**48 V axial fan for network switch trays**

**Who needs it and why**
- Builders of network switches fit box fans in pull-out trays. Each fan must carry off about 900 W with a 15 °C air rise.

**What it must do**
- Air: at least 50 l/s against 150 Pa.
- Supply: 48 V DC, at most 45 W.
- Leads: four loose leads for supply, return, speed command (25 kHz pulse width) and speed signal (two pulses a turn). An open command lead means full speed. They leave between the two mounting faces. The tray builder fits the plug.
- Blocked rotor: no damage, and it restarts unaided.
- Duty: continuous for five years, in any attitude, in air of -10 to +70 °C.
- Handling: survives a flat 100 mm drop on the bench, and a thumb pushing on the hub.
- Sound: no strong single tone, since people work beside the racks.
- Fire: any moulded plastic part to UL 94 V-0.
- Mass: at most 400 g.

**What it must fit**
- Standard 120 mm fan position: 120 x 120 x 38 mm, leads excepted.
- Four M4 screws on a 105 mm square, through either mounting face.

**Business**
- 200,000 a year.
- Factory cost aim: 6.50 euros, tested and packed.
- We are a mid-sized maker of fans and small motors. In house or at regular suppliers we have machining, die casting, sheet metal and press work, plastic and rubber moulding, winding, heat treatment, plating, electronics assembly, wire forming and balancing. Catalogue parts are freely available.

---

**What the tray asks of the rotor**

The heat sets the flow: 900 W / (1.2 kg/m³ x 1,005 J/kgK x 15 K) = 0.050 m³/s. The standard position leaves room for a 113 mm impeller. At 5,000 rpm I estimate 180 Pa at 50 l/s, and 160 Pa at 70 l/s. Pressure goes with the square of speed, so at 4,000 rpm the same wheel would give 115 Pa at most, which is too little.

The blades take an estimated 47 N mm. That is 0.047 x 524 rad/s = 25 W at the shaft. With about 8 W of losses the fan draws 33 W, or 0.7 A.

The drop is the worst mechanical load. Stopped in about 0.5 mm, a 100 mm fall gives 200 g. The rotor weighs about 0.13 kg, so it pulls with 0.13 x 200 x 9.81 = 250 N.

**Choices that fix the layout**

| Choice | Taken | Alternative | Why it loses |
|---|---|---|---|
| Motor | magnet outside the coils, in the hub | rotor inside the coils | The magnet's 22 mm radius needs 47/22 = 2.1 N of pull; half the radius needs twice that |
| Winding | one phase, four transistors, one Hall element | three phases | Smoother, but six transistors and more sensing for the same air; the cost aim decides |
| Bearings | two ball bearings | sleeve | Cheaper, but five years at 70 °C in any attitude is hard on its oil |
| Frame | glass-filled PBT | die-cast aluminium | About 1.6 times the mass for the same shape, plus trimming and a machined seat for the motor |

**Fitting a motor and an airway into 38 mm**

The motor base takes the lowest 11 mm. The hub's rim turns 1.5 mm above it and its face lies 1.5 mm under the inlet face. The blades end about 4 mm above the guide vanes.

The yoke is 53 mm across, so the hub grows from 55.6 mm at its face to 61.8 mm at its rim. Blades slope at about 45 degrees at the root and 32 at the tip, because the tip moves faster. The duct is 115.4 mm across at its throat, which leaves a tip gap of 1.2 to 1.5 mm along the throat and more in the bell mouth.

Ten curved vanes and one straight lead strut carry the base. Nine blades over eleven struts share no factor, so the blades don't pass the struts together.

**A single-phase motor that should always start**

Four teeth face four poles, so there are dead points. The air gap narrows over each tooth from 0.7 to 0.4 mm, the way the rotor turns. The rotor parks 2 degrees past the dead point, to start anticlockwise, seen from the inlet. Starts in cold grease are to be tested.

Each tooth has 110 turns of 0.4 mm wire. At 1 A rms that is 1/0.126 = 8 A/mm², which needs air. Five vents in the base and nine holes in the yoke let air past board and coils; the hub's ribs move it out at the rim.

The board, still bare in the model, is to carry a fan pre-driver that needs no programming. This limits current to 1.1 A, and after a stall it cuts out and tries again.

**Holding the rotor, and letting it give**

A spring between the rotor's bush and the upper inner ring preloads both bearings: 1.65 N/mm x 3.0 mm = 5 N. Air thrust is about 2 N and the rotor weighs 1.3 N, so the preload holds in any attitude.

A circlip under the lower bearing takes the 250 N. I expect it to bear about 500 N on a square edge, so a hard shim lies between it and the inner ring. The shim also keeps the clip's lugs off the outer ring.

A thumb on the hub moves it 0.8 mm, until the yoke meets a collar that stands 1 mm above the coils. The shaft's end still clears the rear cap by 0.4 mm.

The shaft is pressed into the bush, 0.010 to 0.030 mm tight. At the loosest, 120 MPa x 62 mm² x 0.12 gives about 900 N of grip.

**Materials and processes at 200,000 a year**

| Piece | Material | Process | What it asks of the shape |
|---|---|---|---|
| Frame | PBT-GF30 V0 | injection moulded round the bearing tube, four side slides | draft both ways from the throat, cored corners |
| Impeller | PBT-GF30 V0 | injection moulded, three gates | no overlap of blades in plan |
| Insulators | PBT-GF30 V0 | injection moulded, the lower one round the pins | thin, even, drafted walls |
| Yoke | steel DC01 | drawn, pierced, zinc plated | generous bend, vents pierced after drawing |
| Laminations, 24 | M400-50A, 0.5 mm | progressive die | pegs that lock the pack |
| Bearing tube | brass C360 | turned, knurled | undercuts at the shoulders |
| Bush | brass C260 | turned, peened over | bore and spigot cut in one chucking |
| Shaft | stainless 420 | turned, hardened, ground | plain diameter, standard groove |
| Pins, 3 | brass C260 | headed, tinned | small head, chamfered tip |
| Driver board | FR4 | etched, placed, reflowed | parts hang in the base's bays |
| Spring | spring steel | coiled | closed ends |
| Rear cap | NBR | compression moulded | plain cup, no undercuts |
| Label | PET | die cut | plain disc |

Bearings (684, 4 x 9 x 4 mm), ring magnet, circlip, shim, winding wire, leads, cable tie and balancing putty are bought.

**Assembly from both ends**

1. Mould the frame round the tube.
2. Put both insulators on the pack, wind the coils, then glue and solder the board and solder the leads.
3. Press the shaft into the bush and peen the bush into the yoke. Stake the impeller on, glue in the magnet, magnetise and balance.
4. Glue the stator on the tube, its notch over the frame's key. Lay the leads along their strut and tie them.
5. Fit the bearings with retaining compound, then spring and rotor.
6. Hold the hub down, and from the outlet side fit shim and circlip, then cap and label.

**Check against the brief**

| Target | Verdict |
|---|---|
| 50 l/s at 150 Pa | to be tested; estimate 180 Pa, but 180 x 1.03/1.2 = 154 Pa in 70 °C air; speed must rise if that falls short |
| 45 W | to be tested; rated 39 W, estimate 33 W |
| Leads and signals | four leads leave between the flanges: met; signals to be tested |
| Blocked rotor | to be tested |
| Five years, -10 to +70 °C, any attitude | to be tested; grease life decides, and must be worked out for 43,800 h |
| Drop | open: the lower bearing's balls carry the 250 N too, over their static rating of roughly 0.2 kN, and a springy stop's peak can reach the circlip's 500 N. A larger bearing or a separate stop must be worked out, then tested, with a noise check |
| Push on hub | met: stops at 0.8 mm, clear of the coils |
| No strong tone | to be tested |
| V-0 mouldings | V-0 resin specified for frame, impeller and insulators, but its UL card must cover the insulators' 0.8 mm walls; the cable tie must change to a V-0 grade, as plain PA66 is usually V-2; to be tested for the magnet's binder and the rubber cap |
| 400 g | met, 330 g by estimate |
| 120 x 120 x 38 mm, M4 on 105 mm | met: 4.5 mm holes through both flanges |
| 6.50 euros | not costed, which must be done before release; one phase, no programming, moulded frame and catalogue bearings serve it |

Weak spots that stay open:
- The pressure curve is flat near 50 l/s, so a tray with more resistance loses flow quickly. The buyer must be asked for the tray's curve; a steeper one needs new blades.
- The hot resin base lets the rotor whirl at an estimated 110 Hz, against 83 Hz of running. Its shake must be worked out, and the base's ribs thickened if need be, as the board lies only 0.5 mm above them.
- The board's 9 V regulator may reach 113 °C in 70 °C air, against a limit of 125 °C. That is close for an estimate, so its losses and copper area must be worked out.
- The pins and thresholds of pre-driver and regulator must be checked against their data sheets before boards are ordered. The winding's sense must be matched to the Hall element on the first sample.
- Only the press fit holds the rotor on its shaft, so its two diameters need control.

design.py (build123d, millimetres) builds the pieces and their assembly, and ends with product, the parts list, where each made piece names the folder of its shop programs. Its other words: bodies: what moves as one, the first standing still; joins: how the copies of a body hold; joints: a tree, each at 0 in the pose drawn; flexible: thin and springy; springs: their two ends; cables: drawn only; order: each copy with the way it comes from, and how far; show: about six seconds of the product at work; set: formed after fitting; part_of: the larger machine; in_place: wound, tied or threaded where it sits; yearly: how many are made in a year; spec: the ratings, loads, sizes and flows of such a product; tools: tool points with their payload; tolerances: datums, sizes and fits that matter, by piece.

FILE: design.py
"""120 x 38 mm, 48 V axial chassis fan, lying inlet up. Single-phase outer-rotor motor on two ball bearings.
It turns anticlockwise. At 5,000 rpm it draws 0.7 A (rated 0.82 A) and gives the blades 47 N mm.
They move about 93 l/s (195 CFM) free and 70 l/s at 160 Pa; at 50 l/s, the least that the host needs, the curve is flat at about 180 Pa."""
from functools import cache
from math import asin, cos, degrees, hypot, radians, sin, tan

from build123d import *


# Frame
SIDE, DEPTH, CORNER_R, WALL = 120, 38, 6, 2
HOLE_PITCH, HOLE_D, FLANGE = 105, 4.5, 4  # both flanges: standard fan 120 face; the host's M4 screws clamp one flange only
DRAFT, SHUT_DRAFT = 1, 3
THROAT_R, BELL_R, FLAT_WALL = 57.7, 7.5, 1.6
OUTLET_R = 62  # the outlet flares, and its flange has the same pockets as the inlet's
POCKET, POCKET_DEPTH = [(37.5, 57.8), (45.7, 51.4), (52.3, 57.8)], 2.5
WINDOW, SLIT_Y, SLIT_W = [(57.8, 36.5), (57.8, 48.8), (52.7, 43)], 41.6, 2.2
EJECTORS, EJECTOR_D, MARK_DEPTH = [(35.5, 57.7, 0), (45.5, 55.3, POCKET_DEPTH)], 3, 0.1
VANES, VANE_H, VANE_T, VANE_LEAN = 11, 11, 2.4, 10  # the lead strut takes the place of the first vane
VANE_LINE = [(29.5, 61), (44, 55.5), (63, 42)]  # radius and angle along the top edge
BASE_R, BASE_FLOOR, BOSS_R, BOSS_TOP, WELL_R = 31, 2.3, 8.6, 11.5, 6.5
RIBS, RIB_ANGLE, RIB_T, RIB_TOP, KEY_W, KEY_TOP = 6, 15, 1.8, 6.1, 1.5, 9  # the first rib rises to a key for the stator
VENT_R, VENT_W, VENT_SPAN = 24.5, 3, 20  # cooling air enters between the ribs
LABEL_D, LABEL_T, LABEL_RECESS = 40, 0.1, 0.3
SPRUE_R, SPRUE_D, STUB_H, DIMPLE_D, DIMPLE_DEPTH = 25, 3, 0.7, 7, 0.8  # the sprue is cut off in a dimple, under a rib
ARROW, ARROW_DEPTH = [(0, 0), (4, -2), (4, -0.7), (9, -0.7), (9, 0.7), (4, 0.7), (4, 2)], 0.3
ARROWS = [((-8, 20), 0), ((5, 16), 90)]  # tip and turn of those for rotation and flow, on the far side
LEAD_ANGLE, LEAD_OFFSET, LEAD_D, LEAD_PITCH, LEAD_WAY = 24, 16.2, 1.4, 1.5, 6.4
STRUT_T, HOOK_FROM, HOOK_TO, HOOK_T, GROOVE_H, GROOVE_END = 2.4, 36, 50, 1.5, 2.7, 56
FINGER_AT, FINGER_W, FINGER_Z = 31, 3, 3.2  # keeps the leads down, away from the blades
TIE_AT, TIE_W, TIE_T, TIE_HEAD, TIE_SLOT = 64, 2.5, 1, (5, 4.7, 3.6), (3.5, 2)  # cable tie 2.5 x 100

# Impeller, from the hub's lower rim
ROTOR_Z, HUB_H, HUB_TOP_R, HUB_R, SKIRT_H = 12.5, 24, 27.8, 30.8, 2.5
FACE_R, CROWN_R, CROWN_DROP = 20, 22.8, 0.3
GROOVE_W, GROOVE_PITCH, GROOVE_DEPTH = 1.4, 2.3, 1.2
GATES, GATE_R, GATE_ANGLE, GATE_D, GATE_DEPTH, PIP_D, PIP_H = 3, 8.3, -6, 3.8, 0.5, 1.6, 0.2
STAMP_AT, STAMP_D = (14.6, 172), 3.2
BLADES, TIP_R, NOSE_Z, BLADE_DROP, EDGE_T, NOSE_R, TAIL_R = 9, 56.5, 22.2, 18.5, 1, 1.2, 6.5
BLADE_ROWS = [  # radius, angles of the leading and trailing edge, camber, thickness
    (26, -8, -47.5, 0.5, 2.2), (32, -8.5, -44.5, 0.55, 2.1), (38, -8.3, -42, 0.6, 2), (44, -7.6, -39.3, 0.65, 1.9),
    (50, -6.4, -37, 0.7, 1.8), (56, -4.7, -35, 0.75, 1.7), (62, -2.5, -33.3, 0.8, 1.6)]
HUB_WALL, FACE_T, GROOVE_FLOOR = 1.8, 2.2, 1.6
HUB_RIB_T, HUB_RIB_ANGLE, ROOT_CORE = 1.3, -2, (-12, -38)  # one rib and one cored sector a blade
PUTTY_ANGLE, PUTTY_SPAN = -50, 28

# Rotor
YOKE_Z, YOKE_D, YOKE_H, YOKE_T, YOKE_BEND = 10.4, 53, 22.5, 1.5, 3
YOKE_VENT_R, YOKE_VENT_D = 15, 5  # one between each two ribs of the hub
PEGS, PEG_R, PEG_D, PEG_PLAY, PEG_HEAD_D, PEG_HEAD_H, PEG_PAD_D = 3, 6.7, 2.5, 0.1, 3.6, 0.9, 3.8
MAGNET_BORE, MAGNET_H, GLUE = 44, 18, 0.05  # flush with the yoke's mouth, and up to its bend
BUSH_D, BUSH_H, BUSH_BORE, BUSH_VENT, SPIGOT_D, SPIGOT_PLAY, HEAD_D, HEAD_H = 9, 4, 3.96, 2.5, 7, 0.04, 8.2, 0.5
SHAFT_D, CHAMFER = 3.99, 0.3  # pressed into the bush; it slides in the 684 bearings, so that the spring loads both
TIP_D, TIP_L, GROOVE_Z = 2.9, 0.9, 1.3  # the cone that spreads the circlip, and the groove's flank on which it bears
RING_T, RING_B, RING_GAP, RING_GROOVE_D, RING_GROOVE_W = 0.4, 0.9, 0.8, 3.8, 0.5  # DIN 471 4 x 0.4
LUG_H, LUG_W, LUG_HOLE = 2.2, 1.7, 1
SHIM_D, SHIM_T = 6, 0.5  # gives the circlip a square edge to bear on, and keeps its lugs off the bearing's outer ring
SPRING_D, SPRING_WIRE, SPRING_COILS, SPRING_FREE, SPRING_L = 5.5, 0.5, 3, 7.2, 4.2  # 5 N of preload

# Bearings and their tube
BEARING_BORE, BEARING_D, BEARING_W, INNER_RING_D, SHIELD_D = 4, 9, 4, 5.6, 7.8  # 684 ZZ
BALL_CIRCLE_R, BALL_R = 3.25, 0.8
TUBE_Z, TUBE_L, TUBE_D, TUBE_BORE, SEAT_D, UNDERCUT_D, UNDERCUT_W = 4.5, 21.5, 14, 8, 9, 9.3, 0.7
ANCHOR_Z, ANCHOR_W, ANCHOR_D, RELIEF_D, RELIEF_W = 2.5, 2, 12.6, 11.6, 0.9
CAP_WALL, CAP_FLOOR, CAP_SQUEEZE = 1.5, 0.8, 0.3

# Stator
STACK_Z, SHEETS, SHEET_T, CORE_BORE = 13.1, 24, 0.5, 12
TEETH, TOOTH_W, BACK_R, SHOE_X, SHOE_R, MOUTH, SLOT_FILLET = 4, 6, 9, 18.4, 20, 2.6, 0.5
GAP_MIN, GAP_MAX = 0.4, 0.7  # the gap narrows the way the rotor turns, so it parks 2 degrees past the dead point
LOCK_R, LOCK_D, LOCK_H, LOCK_GRIP = 7.7, 1.2, 0.25, 0.02  # half-sheared pegs, by which the die locks the sheets into a pack
NOTCH_Y, NOTCH_R, NOTCH_RIB_L = -5, 0.5, 3  # on one side of each tooth: the insulators fit the pack only the right way up
LINER, PLAY, LINER_GAP, PLATE_R, GUARD_H, GUARD_W = 0.95, 0.1, 0.6, 20.8, 5, 16
COLLAR_H = 5.5  # 1 mm over the coils: pushed in by 0.8 mm, the yoke stops on it
COIL_BUILD, WIRE_D, TURNS = 3.5, 0.4, 110  # seven layers; in series and in alternate senses: 3.2 ohms, 12 mH, 4 W of heat at 1 A
PIN_D, PIN_L, PIN_CHAMFER, PIN_HEAD_D, PIN_HEAD_H = 1, 7, 0.15, 1.6, 0.5
PIN_R, PIN_GRIP, PIN_ANGLES, POST_D, POST_H = 19.4, 2, (0, 90, 270), 3.2, 2.9  # the wire is wrapped between post and board
BOARD_D, BOARD_BORE, BOARD_T, BOARD_TOP = 55, 20, 1.2, 7.8
PAD_X, PAD_PITCH, PIN_HOLE, LEAD_HOLE = 14, 2.6, 1.2, 0.9

# Leads: colour, and the way that each takes outside the frame
LEADS = [("black", [(66, 52, 8), (75, 64, 15), (89, 74, 19), (100, 67, 17), (110, 49, 11), (126, 25, 3), (136, 10, 1)]),
         ("#c8203c", [(63, 55, 7), (66, 69, 10), (75, 81, 12), (89, 90, 12), (106, 95, 10), (134, 93, 4), (146, 90, 1)]),
         ("#1c3c78", [(64, 53, 9), (68, 62, 11), (78, 75, 13), (100, 84, 14), (118, 82, 9), (131, 76, 5), (143, 68, 1)]),
         ("#e6dc46", [(63, 56, 9), (67, 71, 13), (75, 85, 18), (86, 79, 18), (107, 62, 11), (128, 45, 4), (140, 37, 1)])]

STACK_H = SHEETS * SHEET_T
STACK_TOP = STACK_Z + STACK_H
YOKE_TOP = YOKE_Z + YOKE_H
YOKE_SEAT = YOKE_TOP - ROTOR_Z
BUSH_Z = YOKE_TOP - YOKE_T
RING_Z = TUBE_Z - SHIM_T - RING_T
SHAFT_Z = RING_Z - GROOVE_Z
SHAFT_L = YOKE_TOP - SHAFT_Z
SPRING_Z = BUSH_Z - BUSH_H - SPRING_L
TOP_SEAT = TUBE_Z + TUBE_L - SPRING_Z + BEARING_W
BOARD_Z = BOARD_TOP - BOARD_T
PIN_Z = STACK_Z - POST_H + PIN_GRIP
RIB_ANGLES = [RIB_ANGLE + k * 360 / RIBS for k in range(RIBS)]
PIN_OUTLINE = [(0, 0), (PIN_HEAD_D / 2, 0), (PIN_HEAD_D / 2, PIN_HEAD_H), (PIN_D / 2, PIN_HEAD_H),
               (PIN_D / 2, PIN_L - PIN_CHAMFER), (PIN_D / 2 - PIN_CHAMFER, PIN_L), (0, PIN_L)]
SLOPE = tan(radians(DRAFT))
BELL_Z = DEPTH - BELL_R
BELL_OUT = THROAT_R + (BELL_Z - VANE_H) * SLOPE * 0.75 + BELL_R
LEAD_PADS = [(PAD_X, LEAD_OFFSET + (k - 1.5) * PAD_PITCH) for k in range(len(LEADS))]
COIL_R = (BACK_R + SHOE_X) / 2
WINDING = [((PIN_R, 0), (COIL_R, 0)), ((COIL_R, 15), (COIL_R, 75)), ((COIL_R, 90), (PIN_R, 90)),  # first pin, two coils, middle pin
           ((PIN_R, 90), (COIL_R, 165)), ((COIL_R, 195), (COIL_R, 255)), ((COIL_R, 270), (PIN_R, 270))]  # two more coils, last pin
ON_FLOOR, UP = (Align.CENTER, Align.CENTER, Align.MIN), Vector(0, 0, 1)
STATOR = Rot(0, 0, LEAD_ANGLE)  # x runs along the leads
SPRUE = STATOR * Rot(0, 0, RIB_ANGLE + 180) * Pos(SPRUE_R, 0)


def polar(r, angle, z=0):
    return Vector(r * cos(radians(angle)), r * sin(radians(angle)), z)


def turned(*outline):
    """The solid of revolution of an outline of (radius, height)."""
    with BuildPart(mode=Mode.PRIVATE) as part:
        with BuildSketch(Plane.XZ):
            Polygon(*outline, align=None)
        revolve(axis=Axis.Z)
    return part.part


def ring(outer_d, inner_d, height):
    with BuildPart(mode=Mode.PRIVATE) as part:
        with BuildSketch():
            Circle(outer_d / 2)
            Circle(inner_d / 2, mode=Mode.SUBTRACT)
        extrude(amount=height)
    return part.part


def ring_sector(r, width, angle, span):
    with BuildSketch(mode=Mode.PRIVATE) as sector:
        with BuildLine():
            line = CenterArc((0, 0), r, angle, span)
        SlotArc(line, width)
    return sector.sketch


@cache
def frame_outside():
    """Duct and flanges as the slides form them; the flanges' inner faces are drafted."""
    far, duct_r = SIDE * 0.75, THROAT_R + WALL
    under = lambda r: FLANGE + (HOLE_PITCH / 2 * 2 ** 0.5 - r) * SLOPE
    foot_r, neck_r = OUTLET_R + WALL / 2, duct_r + WALL
    with BuildPart(mode=Mode.PRIVATE) as body:
        with BuildSketch(Plane.XZ):
            with BuildLine():
                Polyline((duct_r, BELL_Z - 1), (duct_r, VANE_H), (foot_r, under(foot_r)), (far, under(far)), (far, 0), (0, 0),
                         (0, DEPTH), (far, DEPTH), (far, DEPTH - under(far)), (neck_r, DEPTH - under(neck_r)))
                TangentArc((duct_r, BELL_Z - 1), (neck_r, DEPTH - under(neck_r)), tangent=(0, 1))
            make_face()
        revolve(axis=Axis.Z)
        with BuildSketch():
            RectangleRounded(SIDE, SIDE, CORNER_R)
        extrude(amount=DEPTH, mode=Mode.INTERSECT)
        with BuildSketch(Plane.XZ.offset(-SIDE / 2)):
            for tip, turn in ARROWS:
                with Locations(tip):
                    Polygon(*ARROW, align=None, rotation=turn)
        arrows = extrude(amount=WALL, mode=Mode.PRIVATE)
        add(arrows - Cylinder(duct_r - ARROW_DEPTH, 2 * DEPTH, mode=Mode.PRIVATE), mode=Mode.SUBTRACT)
    return body.part


@cache
def vane(filled=False):
    """A guide vane, set to meet the swirl at 53 degrees in mid span; filled: the room over its upper face, which the core's steel reaches down into."""
    with BuildPart(mode=Mode.PRIVATE) as blade:
        for h in (0, 1 / 3, 2 / 3, 1):
            lean, back = VANE_LEAN * (1 - 0.1 * h - 0.9 * h * h), VANE_T / 2 + 0.2 + h * VANE_H * tan(radians(SHUT_DRAFT))
            sides = [(lean, 0), (VANE_LEAN, back)] if filled else [(lean, -VANE_T / 2), (lean, VANE_T / 2)]
            with BuildSketch(Plane.XY.offset(h * VANE_H)):
                with BuildLine():
                    a, b = (ThreePointArc(*[polar(r, angle + turn + degrees(shift / r)) for r, angle in VANE_LINE]) for turn, shift in sides)
                    Line(a @ 0, b @ 0)
                    Line(a @ 1, b @ 1)
                make_face()
        loft()
    return blade.part


def vane_places():
    return [Rot(0, 0, k * 360 / VANES) for k in range(1, VANES)]


def vane_span():
    """The ring between base and duct in which the vanes stand free."""
    rise = VANE_H * SLOPE
    return turned((BASE_R + 0.2 + rise, 0), (THROAT_R - 0.2 - rise, 0), (THROAT_R - 0.2, VANE_H), (BASE_R + 0.2, VANE_H))


def lead_way():
    """The room for the leads: out of the base, along the strut and over the hook."""
    with BuildPart(mode=Mode.PRIVATE) as way:
        with BuildSketch(Plane(STATOR).offset(HOOK_T)):
            with Locations((HOOK_TO + 0.5, LEAD_OFFSET + LEAD_WAY / 2)):
                Rectangle(HOOK_TO - LABEL_D / 2 + 2, LEAD_WAY + HOOK_T + 0.5, align=Align.MAX)
        extrude(amount=VANE_H, taper=-DRAFT)
    return way.part


def lead_finger(bottom, top):
    """The finger's outline between two heights."""
    return STATOR * Pos(FINGER_AT, LEAD_OFFSET + 0.5, bottom) * Box(FINGER_W, LEAD_WAY + 1, top - bottom, align=ON_FLOOR, mode=Mode.PRIVATE)


@cache
def corner_pockets():
    """Seven pockets in a flange; the eighth is a slit window for the leads."""
    face = Plane.XY.offset(DEPTH)
    with BuildPart(mode=Mode.PRIVATE) as rooms:
        with BuildSketch(face) as pockets:
            with PolarLocations(0, 4):
                Polygon(*POCKET, align=None)
            with PolarLocations(0, 3, 90, 270):
                Polygon(*[(y, x) for x, y in reversed(POCKET)], align=None)
            fillet(pockets.vertices(), 0.4)
        extrude(amount=-POCKET_DEPTH, taper=DRAFT)
        with BuildSketch(face) as window:
            Polygon(*WINDOW, align=None)
            fillet(window.vertices(), 0.4)
            with Locations((SIDE / 2, SLIT_Y)):
                Rectangle(3 * WALL, SLIT_W)
        extrude(amount=-FLANGE - 0.3, taper=DRAFT)
    return rooms.part


@cache
def make_frame():
    base_in, flat = BASE_R - WALL, SIDE - 2 * FLAT_WALL
    with BuildPart() as air:
        with BuildSketch(Plane.XZ):  # bell mouth, throat and diffuser round the motor base
            with BuildLine():
                Polyline((BELL_OUT, DEPTH), (0, DEPTH), (0, VANE_H), (BASE_R, VANE_H), (BASE_R - VANE_H * SLOPE, 0),
                         (OUTLET_R, 0), (THROAT_R, VANE_H), (BELL_OUT - BELL_R, BELL_Z))
                RadiusArc((BELL_OUT - BELL_R, BELL_Z), (BELL_OUT, DEPTH), BELL_R)
            make_face()
        revolve(axis=Axis.Z)
        with BuildSketch(Plane.XY.offset(DEPTH / 2)):  # flats where the flares meet the sides
            Rectangle(flat - DEPTH * SLOPE, flat - DEPTH * SLOPE)
        extrude(amount=DEPTH / 2, both=True, taper=-DRAFT, mode=Mode.INTERSECT)
        with Locations(*vane_places()):
            add(vane() + (vane(filled=True) - vane_span()), mode=Mode.SUBTRACT)
        with BuildSketch(Plane(STATOR).offset(VANE_H)):  # lead strut
            with Locations((LABEL_D / 2, LEAD_OFFSET + LEAD_WAY / 2 - 0.4)):
                Rectangle(OUTLET_R - LABEL_D / 2, STRUT_T, align=Align.MIN)
        extrude(amount=-VANE_H, taper=DRAFT / 2, mode=Mode.SUBTRACT)
    with BuildPart() as frame:
        add(frame_outside())
        add(air.part, mode=Mode.SUBTRACT)
        add(turned((0, 0), (LABEL_D / 2 + 0.5, 0), (LABEL_D / 2 + 0.5, LABEL_RECESS), (WELL_R + 0.05, LABEL_RECESS), (WELL_R - 0.05, TUBE_Z),
                   (TUBE_D / 2, TUBE_Z), (TUBE_D / 2, TUBE_Z + ANCHOR_Z), (ANCHOR_D / 2, TUBE_Z + ANCHOR_Z), (ANCHOR_D / 2, TUBE_Z + ANCHOR_Z + ANCHOR_W),
                   (TUBE_D / 2, TUBE_Z + ANCHOR_Z + ANCHOR_W), (TUBE_D / 2, BOSS_TOP), (BOSS_R, BOSS_TOP),
                   (BOSS_R + 0.15, BASE_FLOOR + 1), (BOSS_R + 1, BASE_FLOOR), (base_in - 1, BASE_FLOOR), (base_in - 0.1, BASE_FLOOR + 1),
                   (base_in + 0.1, VANE_H), (0, VANE_H)), mode=Mode.SUBTRACT)  # label recess, ring well, tube boss and board room
        with BuildSketch(Plane(STATOR).offset(HOOK_T)):  # ribs from boss to wall
            with PolarLocations(BOSS_R - 1, RIBS, RIB_ANGLE):
                Rectangle(BASE_R - BOSS_R, RIB_T, align=(Align.MIN, Align.CENTER))
        extrude(amount=RIB_TOP - HOOK_T, taper=DRAFT)
        with BuildSketch(Plane(STATOR).offset(RIB_TOP)):  # key
            with PolarLocations(BOSS_R, 1, RIB_ANGLE):
                Rectangle(2 * (BACK_R + LINER - BOSS_R - 0.2), KEY_W)
        extrude(amount=KEY_TOP - RIB_TOP, taper=DRAFT)
        with BuildSketch(Plane(STATOR)):  # vents in all bays but that of the leads
            for angle in RIB_ANGLES[1:]:
                add(ring_sector(VENT_R, VENT_W, angle + 180 / RIBS - VENT_SPAN / 2, VENT_SPAN))
        extrude(amount=BASE_FLOOR, mode=Mode.SUBTRACT)
        with Locations(SPRUE):
            Cylinder(DIMPLE_D / 2, DIMPLE_DEPTH, align=ON_FLOOR, mode=Mode.SUBTRACT)
            with Locations((0, 0, DIMPLE_DEPTH - STUB_H)):
                Cylinder(SPRUE_D / 2, STUB_H, align=ON_FLOOR)
        add(lead_way(), mode=Mode.SUBTRACT)
        add(lead_finger(FINGER_Z, FINGER_Z + HOOK_T))
        edge = LEAD_OFFSET - LEAD_WAY / 2
        with BuildSketch(Plane(STATOR * Plane.YZ.location).offset(HOOK_FROM)):  # hook under the leads
            Polygon((edge - HOOK_T, 0), (edge + LEAD_WAY + 1, 0), (edge + LEAD_WAY + 1, HOOK_T), (edge, HOOK_T),
                    (edge, 2 * HOOK_T), (edge - HOOK_T, 2 * HOOK_T), align=None)
        extrude(amount=HOOK_TO - HOOK_FROM)
        with BuildSketch():  # groove that takes the leads to the window
            with Locations(STATOR * Pos(OUTLET_R, LEAD_OFFSET)):
                Rectangle(2 * (OUTLET_R - HOOK_TO - 1), LEAD_WAY)
            Rectangle(2 * GROOVE_END, SIDE, mode=Mode.INTERSECT)
        extrude(amount=GROOVE_H, mode=Mode.SUBTRACT)
        with BuildSketch(Plane(STATOR)):  # slots for the cable tie, each side of the groove
            with Locations((TIE_AT, LEAD_OFFSET)):
                with GridLocations(0, LEAD_WAY + TIE_SLOT[1], 1, 2):
                    Rectangle(*TIE_SLOT)
        extrude(amount=FLANGE + 0.3, mode=Mode.SUBTRACT)
        add([corner_pockets(), corner_pockets().mirror(Plane.XY.offset(DEPTH / 2))], mode=Mode.SUBTRACT)
        with GridLocations(HOLE_PITCH, HOLE_PITCH, 2, 2):
            Hole(HOLE_D / 2)
        for x, y, below in EJECTORS:
            with Locations((0, 0, DEPTH - below)):
                with GridLocations(2 * x, 2 * y, 2, 2):
                    Hole(EJECTOR_D / 2, MARK_DEPTH)
    return frame.part


@cache
def under_blade(side):
    """All that lies under a blade's upper face (side 1), its middle (0) or its lower face (-1), drafted for the mould's shut-off."""
    rows = []
    for r, nose, tail, camber, thick in BLADE_ROWS:
        rows.append([])
        for k in range(9):
            s = (k / 7 - 0.02) * 1.02  # along the chord, and a little past both edges
            slope = BLADE_DROP * (1 - camber + 2 * camber * s) / (r * radians(nose - tail))
            half = (EDGE_T + (thick - EDGE_T) * 4 * s * (1 - s)) / 2 * hypot(1, slope)
            rows[-1].append(polar(r, nose + (tail - nose) * s, NOSE_Z - BLADE_DROP * s * (1 - camber + camber * s) + side * half))
    lean = tan(radians(SHUT_DRAFT))
    return Solid.extrude(Face.make_surface_from_array_of_points(rows), Vector(lean, lean / 2, -1) * HUB_H)


@cache
def blade():
    with BuildPart(mode=Mode.PRIVATE) as part:
        with BuildSketch() as plan:
            with BuildLine():
                nose, tail = (Spline(*[polar(row[0], row[k]) for row in BLADE_ROWS]) for k in (1, 2))
                Line(nose @ 0, tail @ 0)
                Line(nose @ 1, tail @ 1)
            make_face()
            Circle(TIP_R, mode=Mode.INTERSECT)
            Circle(HUB_TOP_R - 0.3, mode=Mode.SUBTRACT)
            for corner, radius in ((-1, NOSE_R), (0, TAIL_R)):
                fillet(plan.vertices().filter_by(lambda v: hypot(v.X, v.Y) > TIP_R - 0.01).sort_by(Axis.Y)[corner], radius)
        extrude(amount=HUB_H)
        add(under_blade(1), mode=Mode.INTERSECT)
        add(under_blade(-1), mode=Mode.SUBTRACT)
    return part.part


@cache
def under_parting():
    """All under the impeller's parting, which follows each blade and steps up to the next."""
    with BuildPart(mode=Mode.PRIVATE) as room:
        with Locations((0, 0, SKIRT_H - DEPTH / 2)):
            Box(SIDE + DEPTH, SIDE + DEPTH, DEPTH)
        with PolarLocations(0, BLADES):
            add(under_blade(0))
    return room.part


def root_drum():
    """Under each blade the conical hub is filled out to this drum, so that it leaves the mould."""
    return turned((0, 0), (HUB_R + 0.1, 0), (HUB_R + 0.1 + HUB_H * SLOPE * 0.6, HUB_H), (0, HUB_H))

@cache
def hub():
    """The hub's outside: a cone with a crowned face, two balancing grooves and the gates' dimples."""
    rim = HUB_H - CROWN_DROP
    with BuildPart(mode=Mode.PRIVATE) as part:
        with BuildSketch(Plane.XZ) as section:
            Polygon((0, SKIRT_H), (HUB_R, SKIRT_H), (HUB_TOP_R, rim), (CROWN_R, rim), (FACE_R, HUB_H), (0, HUB_H), align=None)
            fillet(section.vertices().filter_by(lambda v: abs(v.X - HUB_TOP_R) < 0.01), 0.8)
            with Locations(*[(CROWN_R + GROOVE_W / 2 + k * GROOVE_PITCH, HUB_H) for k in range(2)]):
                RectangleRounded(GROOVE_W, 2 * GROOVE_DEPTH, 0.4, mode=Mode.SUBTRACT)
        revolve(axis=Axis.Z)
        with BuildSketch(Plane.XY.offset(HUB_H)):
            with PolarLocations(GATE_R, GATES, GATE_ANGLE):
                Circle(GATE_D / 2)
        extrude(amount=-GATE_DEPTH, mode=Mode.SUBTRACT)
        with Locations((0, 0, HUB_H - GATE_DEPTH)), PolarLocations(GATE_R, GATES, GATE_ANGLE):
            Cylinder(PIP_D / 2, PIP_H, align=ON_FLOOR)
        with Locations(polar(*STAMP_AT, HUB_H)):
            Hole(STAMP_D / 2, MARK_DEPTH)
    return part.part


def yoke_form(inset):
    """The yoke's cup as a solid: its outside, or with inset YOKE_T its inside."""
    with BuildPart(mode=Mode.PRIVATE) as cup:
        Cylinder(YOKE_D / 2 - inset, YOKE_H - inset, align=ON_FLOOR)
        fillet(cup.edges().sort_by(Axis.Z)[-1], YOKE_BEND + YOKE_T - inset)
    return cup.part


@cache
def hub_room(staked=True):
    """The hub's inside. Its ribs seat the yoke, and pump the motor's cooling air from the yoke's vents out at the rim.
    The bays at the rim take putty in the second balancing plane. Three pegs go through the yoke and are staked hot."""
    ceiling, under_grooves, rim_r = HUB_H - FACE_T, HUB_H - GROOVE_DEPTH - GROOVE_FLOOR, HUB_R - HUB_WALL
    top_r = rim_r - (HUB_R - HUB_TOP_R) * (under_grooves - SKIRT_H) / (HUB_H - CROWN_DROP - SKIRT_H)
    with BuildPart(mode=Mode.PRIVATE) as root_core:
        with BuildSketch():
            Circle(rim_r + 0.2)
            Polygon((0, 0), *[tuple(polar(TIP_R, angle))[:2] for angle in reversed(ROOT_CORE)], align=None, mode=Mode.INTERSECT)
        extrude(amount=HUB_H, taper=DRAFT * 0.6)
        add(Pos(0, 0, -EDGE_T) * under_blade(-1), mode=Mode.INTERSECT)
    with BuildPart(mode=Mode.PRIVATE) as ribs:
        with BuildSketch(Plane.XY.offset(ceiling)):
            with PolarLocations(PEG_R, BLADES, HUB_RIB_ANGLE):
                Rectangle(HUB_R - PEG_R, HUB_RIB_T, align=(Align.MIN, Align.CENTER))
        extrude(amount=-ceiling, taper=DRAFT * 0.6)
        with BuildSketch(Plane.XY.offset(ceiling)):
            with PolarLocations(PEG_R, PEGS, HUB_RIB_ANGLE):
                Circle(PEG_PAD_D / 2)
        extrude(amount=YOKE_SEAT - ceiling)
        bend = YOKE_SEAT - YOKE_BEND - YOKE_T
        add([Pos(0, 0, YOKE_Z - ROTOR_Z) * yoke_form(0), turned((0, 0), (YOKE_D / 2 + bend * SLOPE * 0.6, 0), (YOKE_D / 2, bend), (0, bend))], mode=Mode.SUBTRACT)
    with BuildPart(mode=Mode.PRIVATE) as room:
        with BuildSketch(Plane.XZ) as section:
            Polygon((0, 0), (rim_r + 0.3, 0), (rim_r, SKIRT_H), (top_r, under_grooves), (CROWN_R - 1, under_grooves), (FACE_R, ceiling), (0, ceiling), align=None)
            fillet(section.vertices().filter_by(lambda v: abs(v.X - top_r) < 0.01), HUB_WALL)
        revolve(axis=Axis.Z)
        with PolarLocations(0, BLADES):
            add(root_core.part)
        add(ribs.part, mode=Mode.SUBTRACT)
        with Locations((0, 0, YOKE_SEAT)), PolarLocations(PEG_R, PEGS, HUB_RIB_ANGLE):
            peg = [(PEG_D, YOKE_T), (PEG_HEAD_D, PEG_HEAD_H)]
            if not staked:
                peg = [(PEG_D - PEG_PLAY, sum(d * d * h for d, h in peg) / (PEG_D - PEG_PLAY) ** 2)]
            for k, (d, h) in enumerate(peg):
                with Locations((0, 0, -k * YOKE_T - h)):
                    Cylinder(d / 2, h, align=ON_FLOOR, mode=Mode.SUBTRACT)
    return room.part


@cache
def make_impeller(staked=True):
    with BuildPart() as impeller:
        add(under_parting())
        add(root_drum(), mode=Mode.INTERSECT)
        add(hub())
        with PolarLocations(0, BLADES):
            add(blade())
        add(hub_room(staked), mode=Mode.SUBTRACT)
    return impeller.part


def make_putty():
    with BuildPart() as putty:
        with BuildSketch():
            add(ring_sector(CROWN_R + GROOVE_W / 2, GROOVE_W - 0.1, PUTTY_ANGLE, PUTTY_SPAN))
        extrude(amount=GROOVE_DEPTH - CROWN_DROP - 0.1)
        chamfer(putty.edges().group_by(Axis.Z)[0], 0.2)
    return putty.part


def make_yoke():
    with BuildPart() as yoke:
        add(yoke_form(0))
        add(yoke_form(YOKE_T), mode=Mode.SUBTRACT)
        Hole(SPIGOT_D / 2)
        with PolarLocations(PEG_R, PEGS, HUB_RIB_ANGLE):
            Hole(PEG_D / 2)
        with PolarLocations(YOKE_VENT_R, BLADES, HUB_RIB_ANGLE + 180 / BLADES):
            Hole(YOKE_VENT_D / 2)
    return yoke.part


def make_magnet():
    with BuildPart() as magnet:
        add(ring(YOKE_D - 2 * YOKE_T - 2 * GLUE, MAGNET_BORE, MAGNET_H))
        chamfer(magnet.edges().filter_by(GeomType.CIRCLE).group_by(SortBy.RADIUS)[-1], CHAMFER)
    return magnet.part


def make_bush(staked=True):
    """From the face that bears on the yoke. The shaft is pressed home on the bore's step; then peening spreads the spigot over the yoke's floor."""
    with BuildPart() as bush:
        with Locations((0, 0, -BUSH_H)):
            Cylinder(BUSH_D / 2, BUSH_H, align=ON_FLOOR)
        if staked:
            Cylinder(SPIGOT_D / 2, YOKE_T, align=ON_FLOOR)
            with Locations((0, 0, YOKE_T)):
                Cylinder(HEAD_D / 2, HEAD_H, align=ON_FLOOR)
        else:
            turned_d, section = SPIGOT_D - SPIGOT_PLAY, lambda d: d ** 2 - BUSH_VENT ** 2
            Cylinder(turned_d / 2, (YOKE_T * section(SPIGOT_D) + HEAD_H * section(HEAD_D)) / section(turned_d), align=ON_FLOOR)
        Hole(BUSH_VENT / 2)
        with Locations((0, 0, -BUSH_H)):
            Cylinder(BUSH_BORE / 2, BUSH_H + YOKE_T, align=ON_FLOOR, mode=Mode.SUBTRACT)
        chamfer(bush.edges().group_by(Axis.Z)[0].sort_by(SortBy.RADIUS)[0], CHAMFER / 2)
    return bush.part


def make_shaft():
    with BuildPart() as shaft:
        add(turned((0, 0), (TIP_D / 2, 0), (SHAFT_D / 2, TIP_L), (SHAFT_D / 2, SHAFT_L), (0, SHAFT_L)))
        chamfer(shaft.edges().sort_by(Axis.Z)[-1], CHAMFER)
        with Locations((0, 0, GROOVE_Z)):
            add(ring(SHAFT_D + 1, RING_GROOVE_D, RING_GROOVE_W), mode=Mode.SUBTRACT)
    return shaft.part


def make_circlip():
    """As it sits on the groove's floor; it thins toward its lugs."""
    inner, across = RING_GROOVE_D / 2, (RING_GAP + LUG_W) / 2
    with BuildPart() as circlip:
        with BuildSketch() as flat:
            with Locations((0, 0.2 * RING_B)):
                Circle(inner + 0.8 * RING_B)
            with Locations((-across, -0.6 * inner), (across, -0.6 * inner)):
                Rectangle(LUG_W, inner + LUG_H, align=(Align.CENTER, Align.MAX))
            Circle(inner + LUG_H, mode=Mode.INTERSECT)
            Circle(inner, mode=Mode.SUBTRACT)
            Rectangle(RING_GAP, inner + 2 * LUG_H, align=(Align.CENTER, Align.MAX), mode=Mode.SUBTRACT)
            fillet(flat.vertices(), 0.15 * RING_B)
            hole_r = inner + LUG_H - LUG_HOLE
            with Locations(*[polar(hole_r, side * degrees(asin(across / hole_r)) - 90) for side in (-1, 1)]):
                Circle(LUG_HOLE / 2, mode=Mode.SUBTRACT)
        extrude(amount=RING_T)
    return circlip.part


def make_shim():
    return ring(SHIM_D, BEARING_BORE, SHIM_T)


def make_spring():
    return ring(SPRING_D, SPRING_D - 2 * SPRING_WIRE, SPRING_L)  # the room of its coils as fitted


def make_inner_ring():
    with BuildPart() as inner:
        add(ring(INNER_RING_D, BEARING_BORE, BEARING_W))
        with Locations((0, 0, BEARING_W / 2)):
            Torus(BALL_CIRCLE_R, BALL_R + 0.01, mode=Mode.SUBTRACT)  # raceway
    return inner.part


def make_outer_ring():
    with BuildPart() as outer:
        add(ring(BEARING_D, INNER_RING_D + 0.04, BEARING_W))
        chamfer(outer.edges().filter_by(GeomType.CIRCLE).group_by(SortBy.RADIUS)[-1], 0.15)
        with Locations((0, 0, 0), (0, 0, BEARING_W)):
            Cylinder(SHIELD_D / 2, 0.6, mode=Mode.SUBTRACT)
        with Locations((0, 0, BEARING_W / 2)):
            Torus(BALL_CIRCLE_R, BALL_R)  # the balls as one ring
    return outer.part


def make_tube():
    """Two JS7 seats for 684 bearings, undercut at their shoulders. The foot is knurled and grooved for the resin; the stator stands on the step."""
    with BuildPart() as tube:
        Cylinder(TUBE_D / 2, STACK_Z - TUBE_Z, align=ON_FLOOR)  # its knurl is drawn plain
        Cylinder((CORE_BORE - GLUE) / 2, TUBE_L, align=ON_FLOOR)
        with Locations((0, 0, ANCHOR_Z)):
            add(ring(TUBE_D + 1, ANCHOR_D, ANCHOR_W), mode=Mode.SUBTRACT)
        with Locations((0, 0, STACK_Z - TUBE_Z)):
            add(ring(TUBE_D, RELIEF_D, RELIEF_W), mode=Mode.SUBTRACT)
        Hole(TUBE_BORE / 2)
        Hole(SEAT_D / 2, BEARING_W)
        with Locations((0, 0, TUBE_L)):
            Hole(SEAT_D / 2, TOP_SEAT)
        with Locations((0, 0, BEARING_W - UNDERCUT_W), (0, 0, TUBE_L - TOP_SEAT)):
            Cylinder(UNDERCUT_D / 2, UNDERCUT_W, align=ON_FLOOR, mode=Mode.SUBTRACT)
        ends = tube.edges().filter_by(GeomType.CIRCLE).group_by(Axis.Z)
        chamfer(ends[-1] + [ends[0].sort_by(SortBy.RADIUS)[0]], CHAMFER)
    return tube.part


def slot(inset):
    """One winding slot, inset from the steel."""
    side = TOOTH_W / 2 + inset
    with BuildSketch(mode=Mode.PRIVATE) as sketch:
        with Locations((side, side)):
            Rectangle(SHOE_X - inset - side, SHOE_X - inset - side, align=Align.MIN)
        Circle(SHOE_R - inset, mode=Mode.INTERSECT)
        Circle(BACK_R + inset, mode=Mode.SUBTRACT)
        if inset < SLOT_FILLET:
            fillet(sketch.vertices(), SLOT_FILLET)
    return sketch.face()


def slots(inset):
    return Sketch([Rot(0, 0, k * 360 / TEETH) * slot(inset) for k in range(TEETH)])


def mouths():
    with BuildSketch(mode=Mode.PRIVATE) as sketch:
        with PolarLocations(SHOE_R + 1, TEETH, 180 / TEETH):
            Rectangle(8, MOUTH)
    return sketch.sketch


def notches(r, side=1):
    with BuildSketch(mode=Mode.PRIVATE) as sketch:
        with PolarLocations(SHOE_X, TEETH), Locations((0, side * NOTCH_Y)):
            Circle(r)
    return sketch.sketch


def pole_faces():
    with BuildSketch(mode=Mode.PRIVATE) as sketch:
        with BuildLine():
            for k in range(TEETH):
                face = ThreePointArc(*[polar(MAGNET_BORE / 2 - GAP_MAX + (GAP_MAX - GAP_MIN) * s, (k + s - 0.5) * 360 / TEETH) for s in (0, 0.5, 1)])
                Line(face @ 1, polar(MAGNET_BORE / 2 - GAP_MAX, (k + 0.5) * 360 / TEETH))
        make_face()
    return sketch.sketch


@cache
def make_lamination():
    with BuildPart() as sheet:
        with BuildSketch():
            add(pole_faces())
            add([slots(0), mouths(), notches(NOTCH_R)], mode=Mode.SUBTRACT)
            Circle(CORE_BORE / 2, mode=Mode.SUBTRACT)
        extrude(amount=SHEET_T)
        with PolarLocations(LOCK_R, TEETH):
            Cylinder((LOCK_D + LOCK_GRIP) / 2, SHEET_T + LOCK_H, align=ON_FLOOR)
            Cylinder(LOCK_D / 2, LOCK_H, align=ON_FLOOR, mode=Mode.SUBTRACT)
    return sheet.part


@cache
def make_insulator(lower=False):
    """From the stack's end face. The lower one centres the board on its collar and seats it on its guards; its posts are moulded round the pins."""
    inner, depth = PLAY + LINER, (STACK_H - LINER_GAP) / 2
    with BuildPart() as liner:
        for inset, thinning, mode in ((PLAY, SLOPE * 0.6, Mode.ADD), (inner, -SLOPE * 0.6, Mode.SUBTRACT)):
            loft([slot(inset), Pos(0, 0, -depth) * slot(inset + depth * thinning)], mode=mode)
    with BuildPart() as former:
        with BuildSketch():  # end plate
            Circle(PLATE_R)
            add(slots(inner), mode=Mode.SUBTRACT)
            Circle(BACK_R - 0.1, mode=Mode.SUBTRACT)
        extrude(amount=LINER)
        with PolarLocations(0, TEETH):
            add(liner.part)
        extrude(notches(NOTCH_R - PLAY, -1 if lower else 1), amount=-NOTCH_RIB_L)
        with BuildSketch():  # collar inside the coils
            Circle(BACK_R + LINER)
            Circle(BACK_R - 0.1, mode=Mode.SUBTRACT)
        extrude(amount=STACK_Z - BOARD_Z if lower else COLLAR_H, taper=DRAFT / 2)
        with BuildSketch():  # guards outside them
            with PolarLocations(SHOE_X - LINER, TEETH):
                Rectangle(LINER + 0.2, GUARD_W, align=(Align.MIN, Align.CENTER))
        extrude(amount=STACK_Z - BOARD_TOP if lower else GUARD_H, taper=DRAFT / 2)
        with BuildSketch():
            add(mouths())
        extrude(amount=LINER, mode=Mode.SUBTRACT)
        with BuildSketch():
            add(mouths())
        extrude(amount=-depth, taper=-DRAFT, mode=Mode.SUBTRACT)
        if lower:
            with Locations(*[Rot(0, 0, -a) * Pos(PIN_R, 0) for a in PIN_ANGLES]):
                Cylinder(POST_D / 2, POST_H, align=ON_FLOOR)
                with Locations((0, 0, POST_H)):
                    Box(2 * POST_D, POST_D, GUARD_H, align=ON_FLOOR, mode=Mode.SUBTRACT)  # the wire's way through the guard
                with Locations((0, 0, POST_H - PIN_GRIP)):
                    add(make_pin(), mode=Mode.SUBTRACT)
            with Locations(Rot(0, 0, -RIB_ANGLE) * Pos(BACK_R, 0, STACK_Z - KEY_TOP - 0.4)):
                Box(3 * LINER, KEY_W + 2 * PLAY, COLLAR_H, align=ON_FLOOR, mode=Mode.SUBTRACT)  # notch for the frame's key
    return former.part


def make_coil():
    """Round a tooth along x, from the middle of the stack."""
    wide, high = TOOTH_W + 2 * (PLAY + LINER), STACK_H + 2 * LINER
    with BuildPart() as coil:  # the turns as one solid
        with BuildSketch(Plane.YZ.offset(BACK_R + PLAY + LINER)):
            RectangleRounded(wide + 2 * COIL_BUILD, high + 2 * COIL_BUILD, COIL_BUILD)
            Rectangle(wide, high, mode=Mode.SUBTRACT)
        extrude(amount=SHOE_X - BACK_R - 2 * (PLAY + LINER))
    return coil.part


def make_pin():
    """From its head, which anchors it in the post while it is soldered."""
    return turned(*PIN_OUTLINE)


def make_board():
    with BuildPart() as board:
        add(ring(BOARD_D, BOARD_BORE, BOARD_T))
        with Locations(*[polar(PIN_R, a) for a in PIN_ANGLES]):
            Hole(PIN_HOLE / 2)
        with Locations(*LEAD_PADS):
            Hole(LEAD_HOLE / 2)
    return board.part


def make_cap():
    height = TUBE_Z - LABEL_RECESS
    with BuildPart() as cap:
        Cylinder(WELL_R + CAP_SQUEEZE, height, align=ON_FLOOR)
        chamfer(cap.edges().sort_by(Axis.Z)[-1], 0.5)
        with Locations((0, 0, height)):
            Hole(WELL_R - CAP_WALL, height - CAP_FLOOR)
    return cap.part


def make_tie():
    """Drawn tight round the leads and the bridge of flange over their groove, with its head between the flanges."""
    bottom, top = GROOVE_H - LEAD_D, FLANGE + 0.2
    with BuildPart() as tie:
        with BuildSketch(Plane.YZ):
            with Locations((0, (bottom + top) / 2)):
                RectangleRounded(LEAD_WAY + 2 * TIE_T, top - bottom + 2 * TIE_T, TIE_T)
                Rectangle(LEAD_WAY, top - bottom, mode=Mode.SUBTRACT)
        extrude(amount=TIE_W / 2, both=True)
        with BuildSketch(Plane.XY.offset(top)):
            with Locations((0, (LEAD_WAY + TIE_T) / 2)):
                RectangleRounded(*TIE_HEAD[:2], TIE_T, rotation=90)
        extrude(amount=TIE_HEAD[2])
    return tie.part


def make_label():
    with BuildPart() as label:
        Cylinder(LABEL_D / 2, LABEL_T, align=ON_FLOOR)
    return label.part


def lead(k):
    """From its hole in the board along the strut, under the finger, over the hook, through the tie under the flange and up through the window."""
    colour, free = LEADS[k]
    along, y = polar(1, LEAD_ANGLE), LEAD_OFFSET + (k - 1.5) * LEAD_PITCH
    at = lambda x, y, z: (STATOR * Pos(x, y, z)).position
    window_x = (GROOVE_END + 0.8 + y * sin(radians(LEAD_ANGLE))) / cos(radians(LEAD_ANGLE))
    through = [(at(*LEAD_PADS[k], BOARD_Z), -UP), (at(PAD_X + 5, y, BASE_FLOOR + LEAD_D * 0.6), along), (at(FINGER_AT - FINGER_W, y, HOOK_T + LEAD_D * 0.6), along),
               (at(HOOK_TO, y, HOOK_T + LEAD_D * 0.6), along), (at(OUTLET_R - 4, y, GROOVE_H - LEAD_D / 2), along), (at(window_x - LEAD_D, y, GROOVE_H - LEAD_D / 2), along),
               (at(window_x, y, FLANGE), UP)]
    points = [through[-1][0], *map(Vector, free), Vector(free[-1])]
    through += [(b, (c - a).normalized()) for a, b, c in zip(points, points[1:], points[2:])]
    return {"d": LEAD_D, "finish": colour + " plastic", "through": [["frame", p, way] for p, way in through]}


def link(*ends):
    """A run of the winding's wire under the stack, between two places (radius, angle)."""
    a, b = (polar(r, LEAD_ANGLE + angle, STACK_Z - LINER - COIL_BUILD - WIRE_D / 2) for r, angle in ends)
    return {"d": WIRE_D, "finish": "copper", "through": [["frame", p, (b - a).normalized()] for p in (a, b)]}

if __name__ == "__main__":
    assembly = Compound(children=[
        Location() * make_frame(),  # Frame-1
        Pos(0, 0, TUBE_Z) * make_tube(),  # Bearing tube-1
        *[STATOR * Pos(0, 0, STACK_Z + k * SHEET_T) * make_lamination() for k in range(SHEETS)],  # Lamination
        STATOR * Pos(0, 0, STACK_TOP) * make_insulator(),  # Upper insulator-1
        STATOR * Pos(0, 0, STACK_Z) * Rot(180, 0, 0) * make_insulator(lower=True),  # Lower insulator-1
        *[STATOR * Pos(0, 0, STACK_Z + STACK_H / 2) * Rot(0, 0, k * 360 / TEETH) * make_coil() for k in range(TEETH)],  # Coil
        *[STATOR * Pos(polar(PIN_R, a, PIN_Z)) * Rot(180, 0, 0) * make_pin() for a in PIN_ANGLES],  # Terminal pin
        STATOR * Pos(0, 0, BOARD_Z) * make_board(),  # Driver board-1
        *[Pos(0, 0, z) * make_outer_ring() for z in (TUBE_Z, SPRING_Z - BEARING_W)],  # Bearing outer ring
        *[Pos(0, 0, z) * make_inner_ring() for z in (TUBE_Z, SPRING_Z - BEARING_W)],  # Bearing inner ring
        Pos(0, 0, ROTOR_Z) * make_impeller(),  # Impeller-1
        Pos(0, 0, ROTOR_Z + HUB_H - GROOVE_DEPTH) * make_putty(),  # Balance putty-1
        Pos(0, 0, YOKE_Z) * make_yoke(),  # Yoke-1
        Pos(0, 0, YOKE_Z) * make_magnet(),  # Ring magnet-1
        Pos(0, 0, BUSH_Z) * make_bush(),  # Rotor bush-1
        Pos(0, 0, SHAFT_Z) * make_shaft(),  # Shaft-1
        Pos(0, 0, SPRING_Z) * make_spring(),  # Preload spring-1
        Pos(0, 0, RING_Z + RING_T) * make_shim(),  # Shim washer-1
        Pos(0, 0, RING_Z) * make_circlip(),  # Retaining clip-1
        STATOR * Pos(TIE_AT, LEAD_OFFSET) * make_tie(),  # Cable tie-1
        Pos(0, 0, LABEL_RECESS) * make_cap(),  # Rear cap-1
        Pos(0, 0, LABEL_RECESS - LABEL_T) * make_label(),  # Label-1
    ])

RESIN = "PBT-GF30 V0"
sheets = [f"Lamination-{k + 1}" for k in range(SHEETS)]
coils = [f"Coil-{k + 1}" for k in range(TEETH)]
pins = [f"Terminal pin-{k + 1}" for k in range(len(PIN_ANGLES))]
down, up = {"from": [0, 0, 1], "travel": 45}, {"from": [0, 0, -1], "travel": 45}
product = {
    "name": "120 x 38 mm 48 V axial chassis fan",
    "yearly": 200000,
    "pieces": {
        "Frame": {"folder": "frame", "material": RESIN, "finish": "#34363c plastic"},
        "Impeller": {"folder": "impeller", "material": RESIN, "finish": "#34363c plastic", "set": True},
        "Bearing tube": {"folder": "bearing_tube", "material": "brass C360", "finish": "brass"},
        "Lamination": {"folder": "lamination", "material": "electrical steel M400-50A", "finish": "steel"},
        "Upper insulator": {"folder": "upper_insulator", "material": RESIN, "finish": "black plastic"},
        "Lower insulator": {"folder": "lower_insulator", "material": RESIN, "finish": "black plastic"},
        "Terminal pin": {"folder": "terminal_pin", "material": "brass C260", "finish": "tin"},
        "Driver board": {"folder": "driver_board", "material": "FR4", "finish": "green plastic"},
        "Yoke": {"folder": "yoke", "material": "steel DC01", "finish": "zinc steel"},
        "Rotor bush": {"folder": "rotor_bush", "material": "brass C260", "finish": "brass", "set": True},
        "Shaft": {"folder": "shaft", "material": "stainless steel 420", "finish": "stainless steel"},
        "Preload spring": {"folder": "preload_spring", "material": "spring steel", "finish": "steel"},
        "Rear cap": {"folder": "rear_cap", "material": "rubber NBR", "finish": "black rubber"},
        "Label": {"folder": "label", "material": "PET", "finish": "white plastic"},
        "Coil": {"bought": f"enamelled copper winding wire {WIRE_D} mm, class F, {TURNS} turns", "material": "copper", "finish": "copper", "grams": 6.6},
        "Cable tie": {"bought": "cable tie 2.5 x 100, nylon, 80 N", "material": "pa66", "finish": "black plastic", "grams": 0.15, "flexible": True},
        "Ring magnet": {"bought": "bonded ferrite ring magnet 49.9 x 44 x 18, 0.28 T, 4 poles", "material": "ferrite", "finish": "dark grey plastic", "grams": 29},
        "Balance putty": {"bought": "epoxy balancing putty", "material": "epoxy", "finish": "#6e4634 plastic", "grams": 0.03},
        "Bearing outer ring": {"bought": "BEARING 684"},
        "Bearing inner ring": {"bought": "BEARING 684"},
        "Shim washer": {"bought": "shim ring 4 x 6 x 0.5, hardened steel", "material": "spring steel", "finish": "steel, oiled", "grams": 0.06},
        "Retaining clip": {"bought": "shaft circlip DIN 471 4 x 0.4, groove 3.8 x 0.5", "material": "spring steel", "finish": "blackened spring steel",
                           "grams": 0.04, "flexible": True}},
    # The inner rings slide on the shaft, and turn with it only by the friction of spring and shim
    "bodies": {"frame": ["Frame-1"],
               "rotor": ["Impeller-1", "Balance putty-1", "Yoke-1", "Ring magnet-1", "Rotor bush-1", "Shaft-1", "Preload spring-1", "Retaining clip-1",
                         "Shim washer-1", "Bearing inner ring-1", "Bearing inner ring-2"]},
    "joins": [["Frame-1", "Bearing tube-1", "overmould"], *[[a, b, "press"] for a, b in zip(sheets, sheets[1:])],
              *[[s, "Bearing tube-1", "glue"] for s in sheets], ["Driver board-1", "Lower insulator-1", "glue"],  # adhesives for 150 C
              *[[c, f"{end} insulator-1", "tie"] for c in coils for end in ("Upper", "Lower")],
              *[[p, "Lower insulator-1", "overmould"] for p in pins], *[[p, "Driver board-1", "solder"] for p in pins],
              ["Impeller-1", "Yoke-1", "stake"], ["Rotor bush-1", "Yoke-1", "stake"], ["Shaft-1", "Rotor bush-1", "press"],
              ["Ring magnet-1", "Yoke-1", "glue"], ["Balance putty-1", "Impeller-1", "glue"], ["Retaining clip-1", "Shaft-1", "snap"],
              *[[f"Bearing outer ring-{k}", "Bearing tube-1", "glue"] for k in (1, 2)],  # line to line, with retaining compound: the balls keep their play
              ["Rear cap-1", "Frame-1", "press"], ["Cable tie-1", "Frame-1", "tie"], ["Label-1", "Frame-1", "glue"]],
    # The rotor can also be pushed in 0.8 mm against the spring
    "joints": [{"name": "rotor", "type": "hinge", "on": "frame", "moves": "rotor", "at": [0, 0, STACK_Z], "axis": [0, 0, 1]}],
    "springs": [{"copy": "Preload spring-1", "from": ["rotor", [0, 0, SPRING_Z]], "to": ["rotor", [0, 0, SPRING_Z + SPRING_L]]}],
    "cables": [*map(lead, range(len(LEADS))), *[link(*run) for run in WINDING]],
    # Frame and lower insulator are moulded round what they are put on here, and the die stacks the sheets; the leads go in with the stator
    "order": [
        {"put": ["Bearing tube-1"]}, {"put": ["Frame-1"], **up},
        {"group": "former", "steps": [{"put": pins}, {"put": ["Lower insulator-1"], **down}]},
        {"group": "stator", "steps": [
            {"put": sheets[:1]}, *[{"put": [s], **down} for s in sheets[1:]],
            {"put": ["Upper insulator-1"], **down}, {"put": ["@former"], **up},
            {"put": coils, "in_place": "wound"}, {"put": ["Driver board-1"], **up}]},
        {"put": ["@stator"], **down}, {"put": ["Cable tie-1"], "in_place": "tied"},
        {"put": ["Bearing outer ring-1", "Bearing inner ring-1"], **up}, {"put": ["Bearing outer ring-2", "Bearing inner ring-2"], **down},
        {"put": ["Preload spring-1"], **down},
        {"group": "spindle", "steps": [{"put": ["Rotor bush-1"]}, {"put": ["Shaft-1"], **up}]},
        {"group": "rotor", "steps": [
            {"put": ["Yoke-1"]}, {"put": ["@spindle"], **up}, {"put": ["Impeller-1"], **down},
            {"put": ["Ring magnet-1"], **up}, {"put": ["Balance putty-1"], **down}]},
        {"put": ["@rotor"], **down},
        {"put": ["Shim washer-1"], **up}, {"put": ["Retaining clip-1"], **up},
        {"put": ["Rear cap-1"], **up}, {"put": ["Label-1"], **up}],
    "show": [{"move": {"rotor": 900}, "seconds": 6, "steady": True}],
    "part_of": "network switch",
    # The bush's grip alone holds the rotor on the shaft against spring and thrust
    "tolerances": {"Rotor bush": {"features": [{"at": [BUSH_BORE / 2, 0, -BUSH_H / 2], "size": "H7", "ra": 0.8}]}},
    "spec": {"size": [SIDE, SIDE, DEPTH], "grams": 330, "volts": 48, "watts": 39, "mates": [["Frame-1", "fan 120"]],
             "swap": {"pull": [0, 0, 1], "grip": "Frame-1", "tools": True},
             "air": {"in": [0, 0, 1], "watts": 900, "rise": 15}, "amps": {pins[0]: 1}},  # the air cools the host; the winding's rms current
}
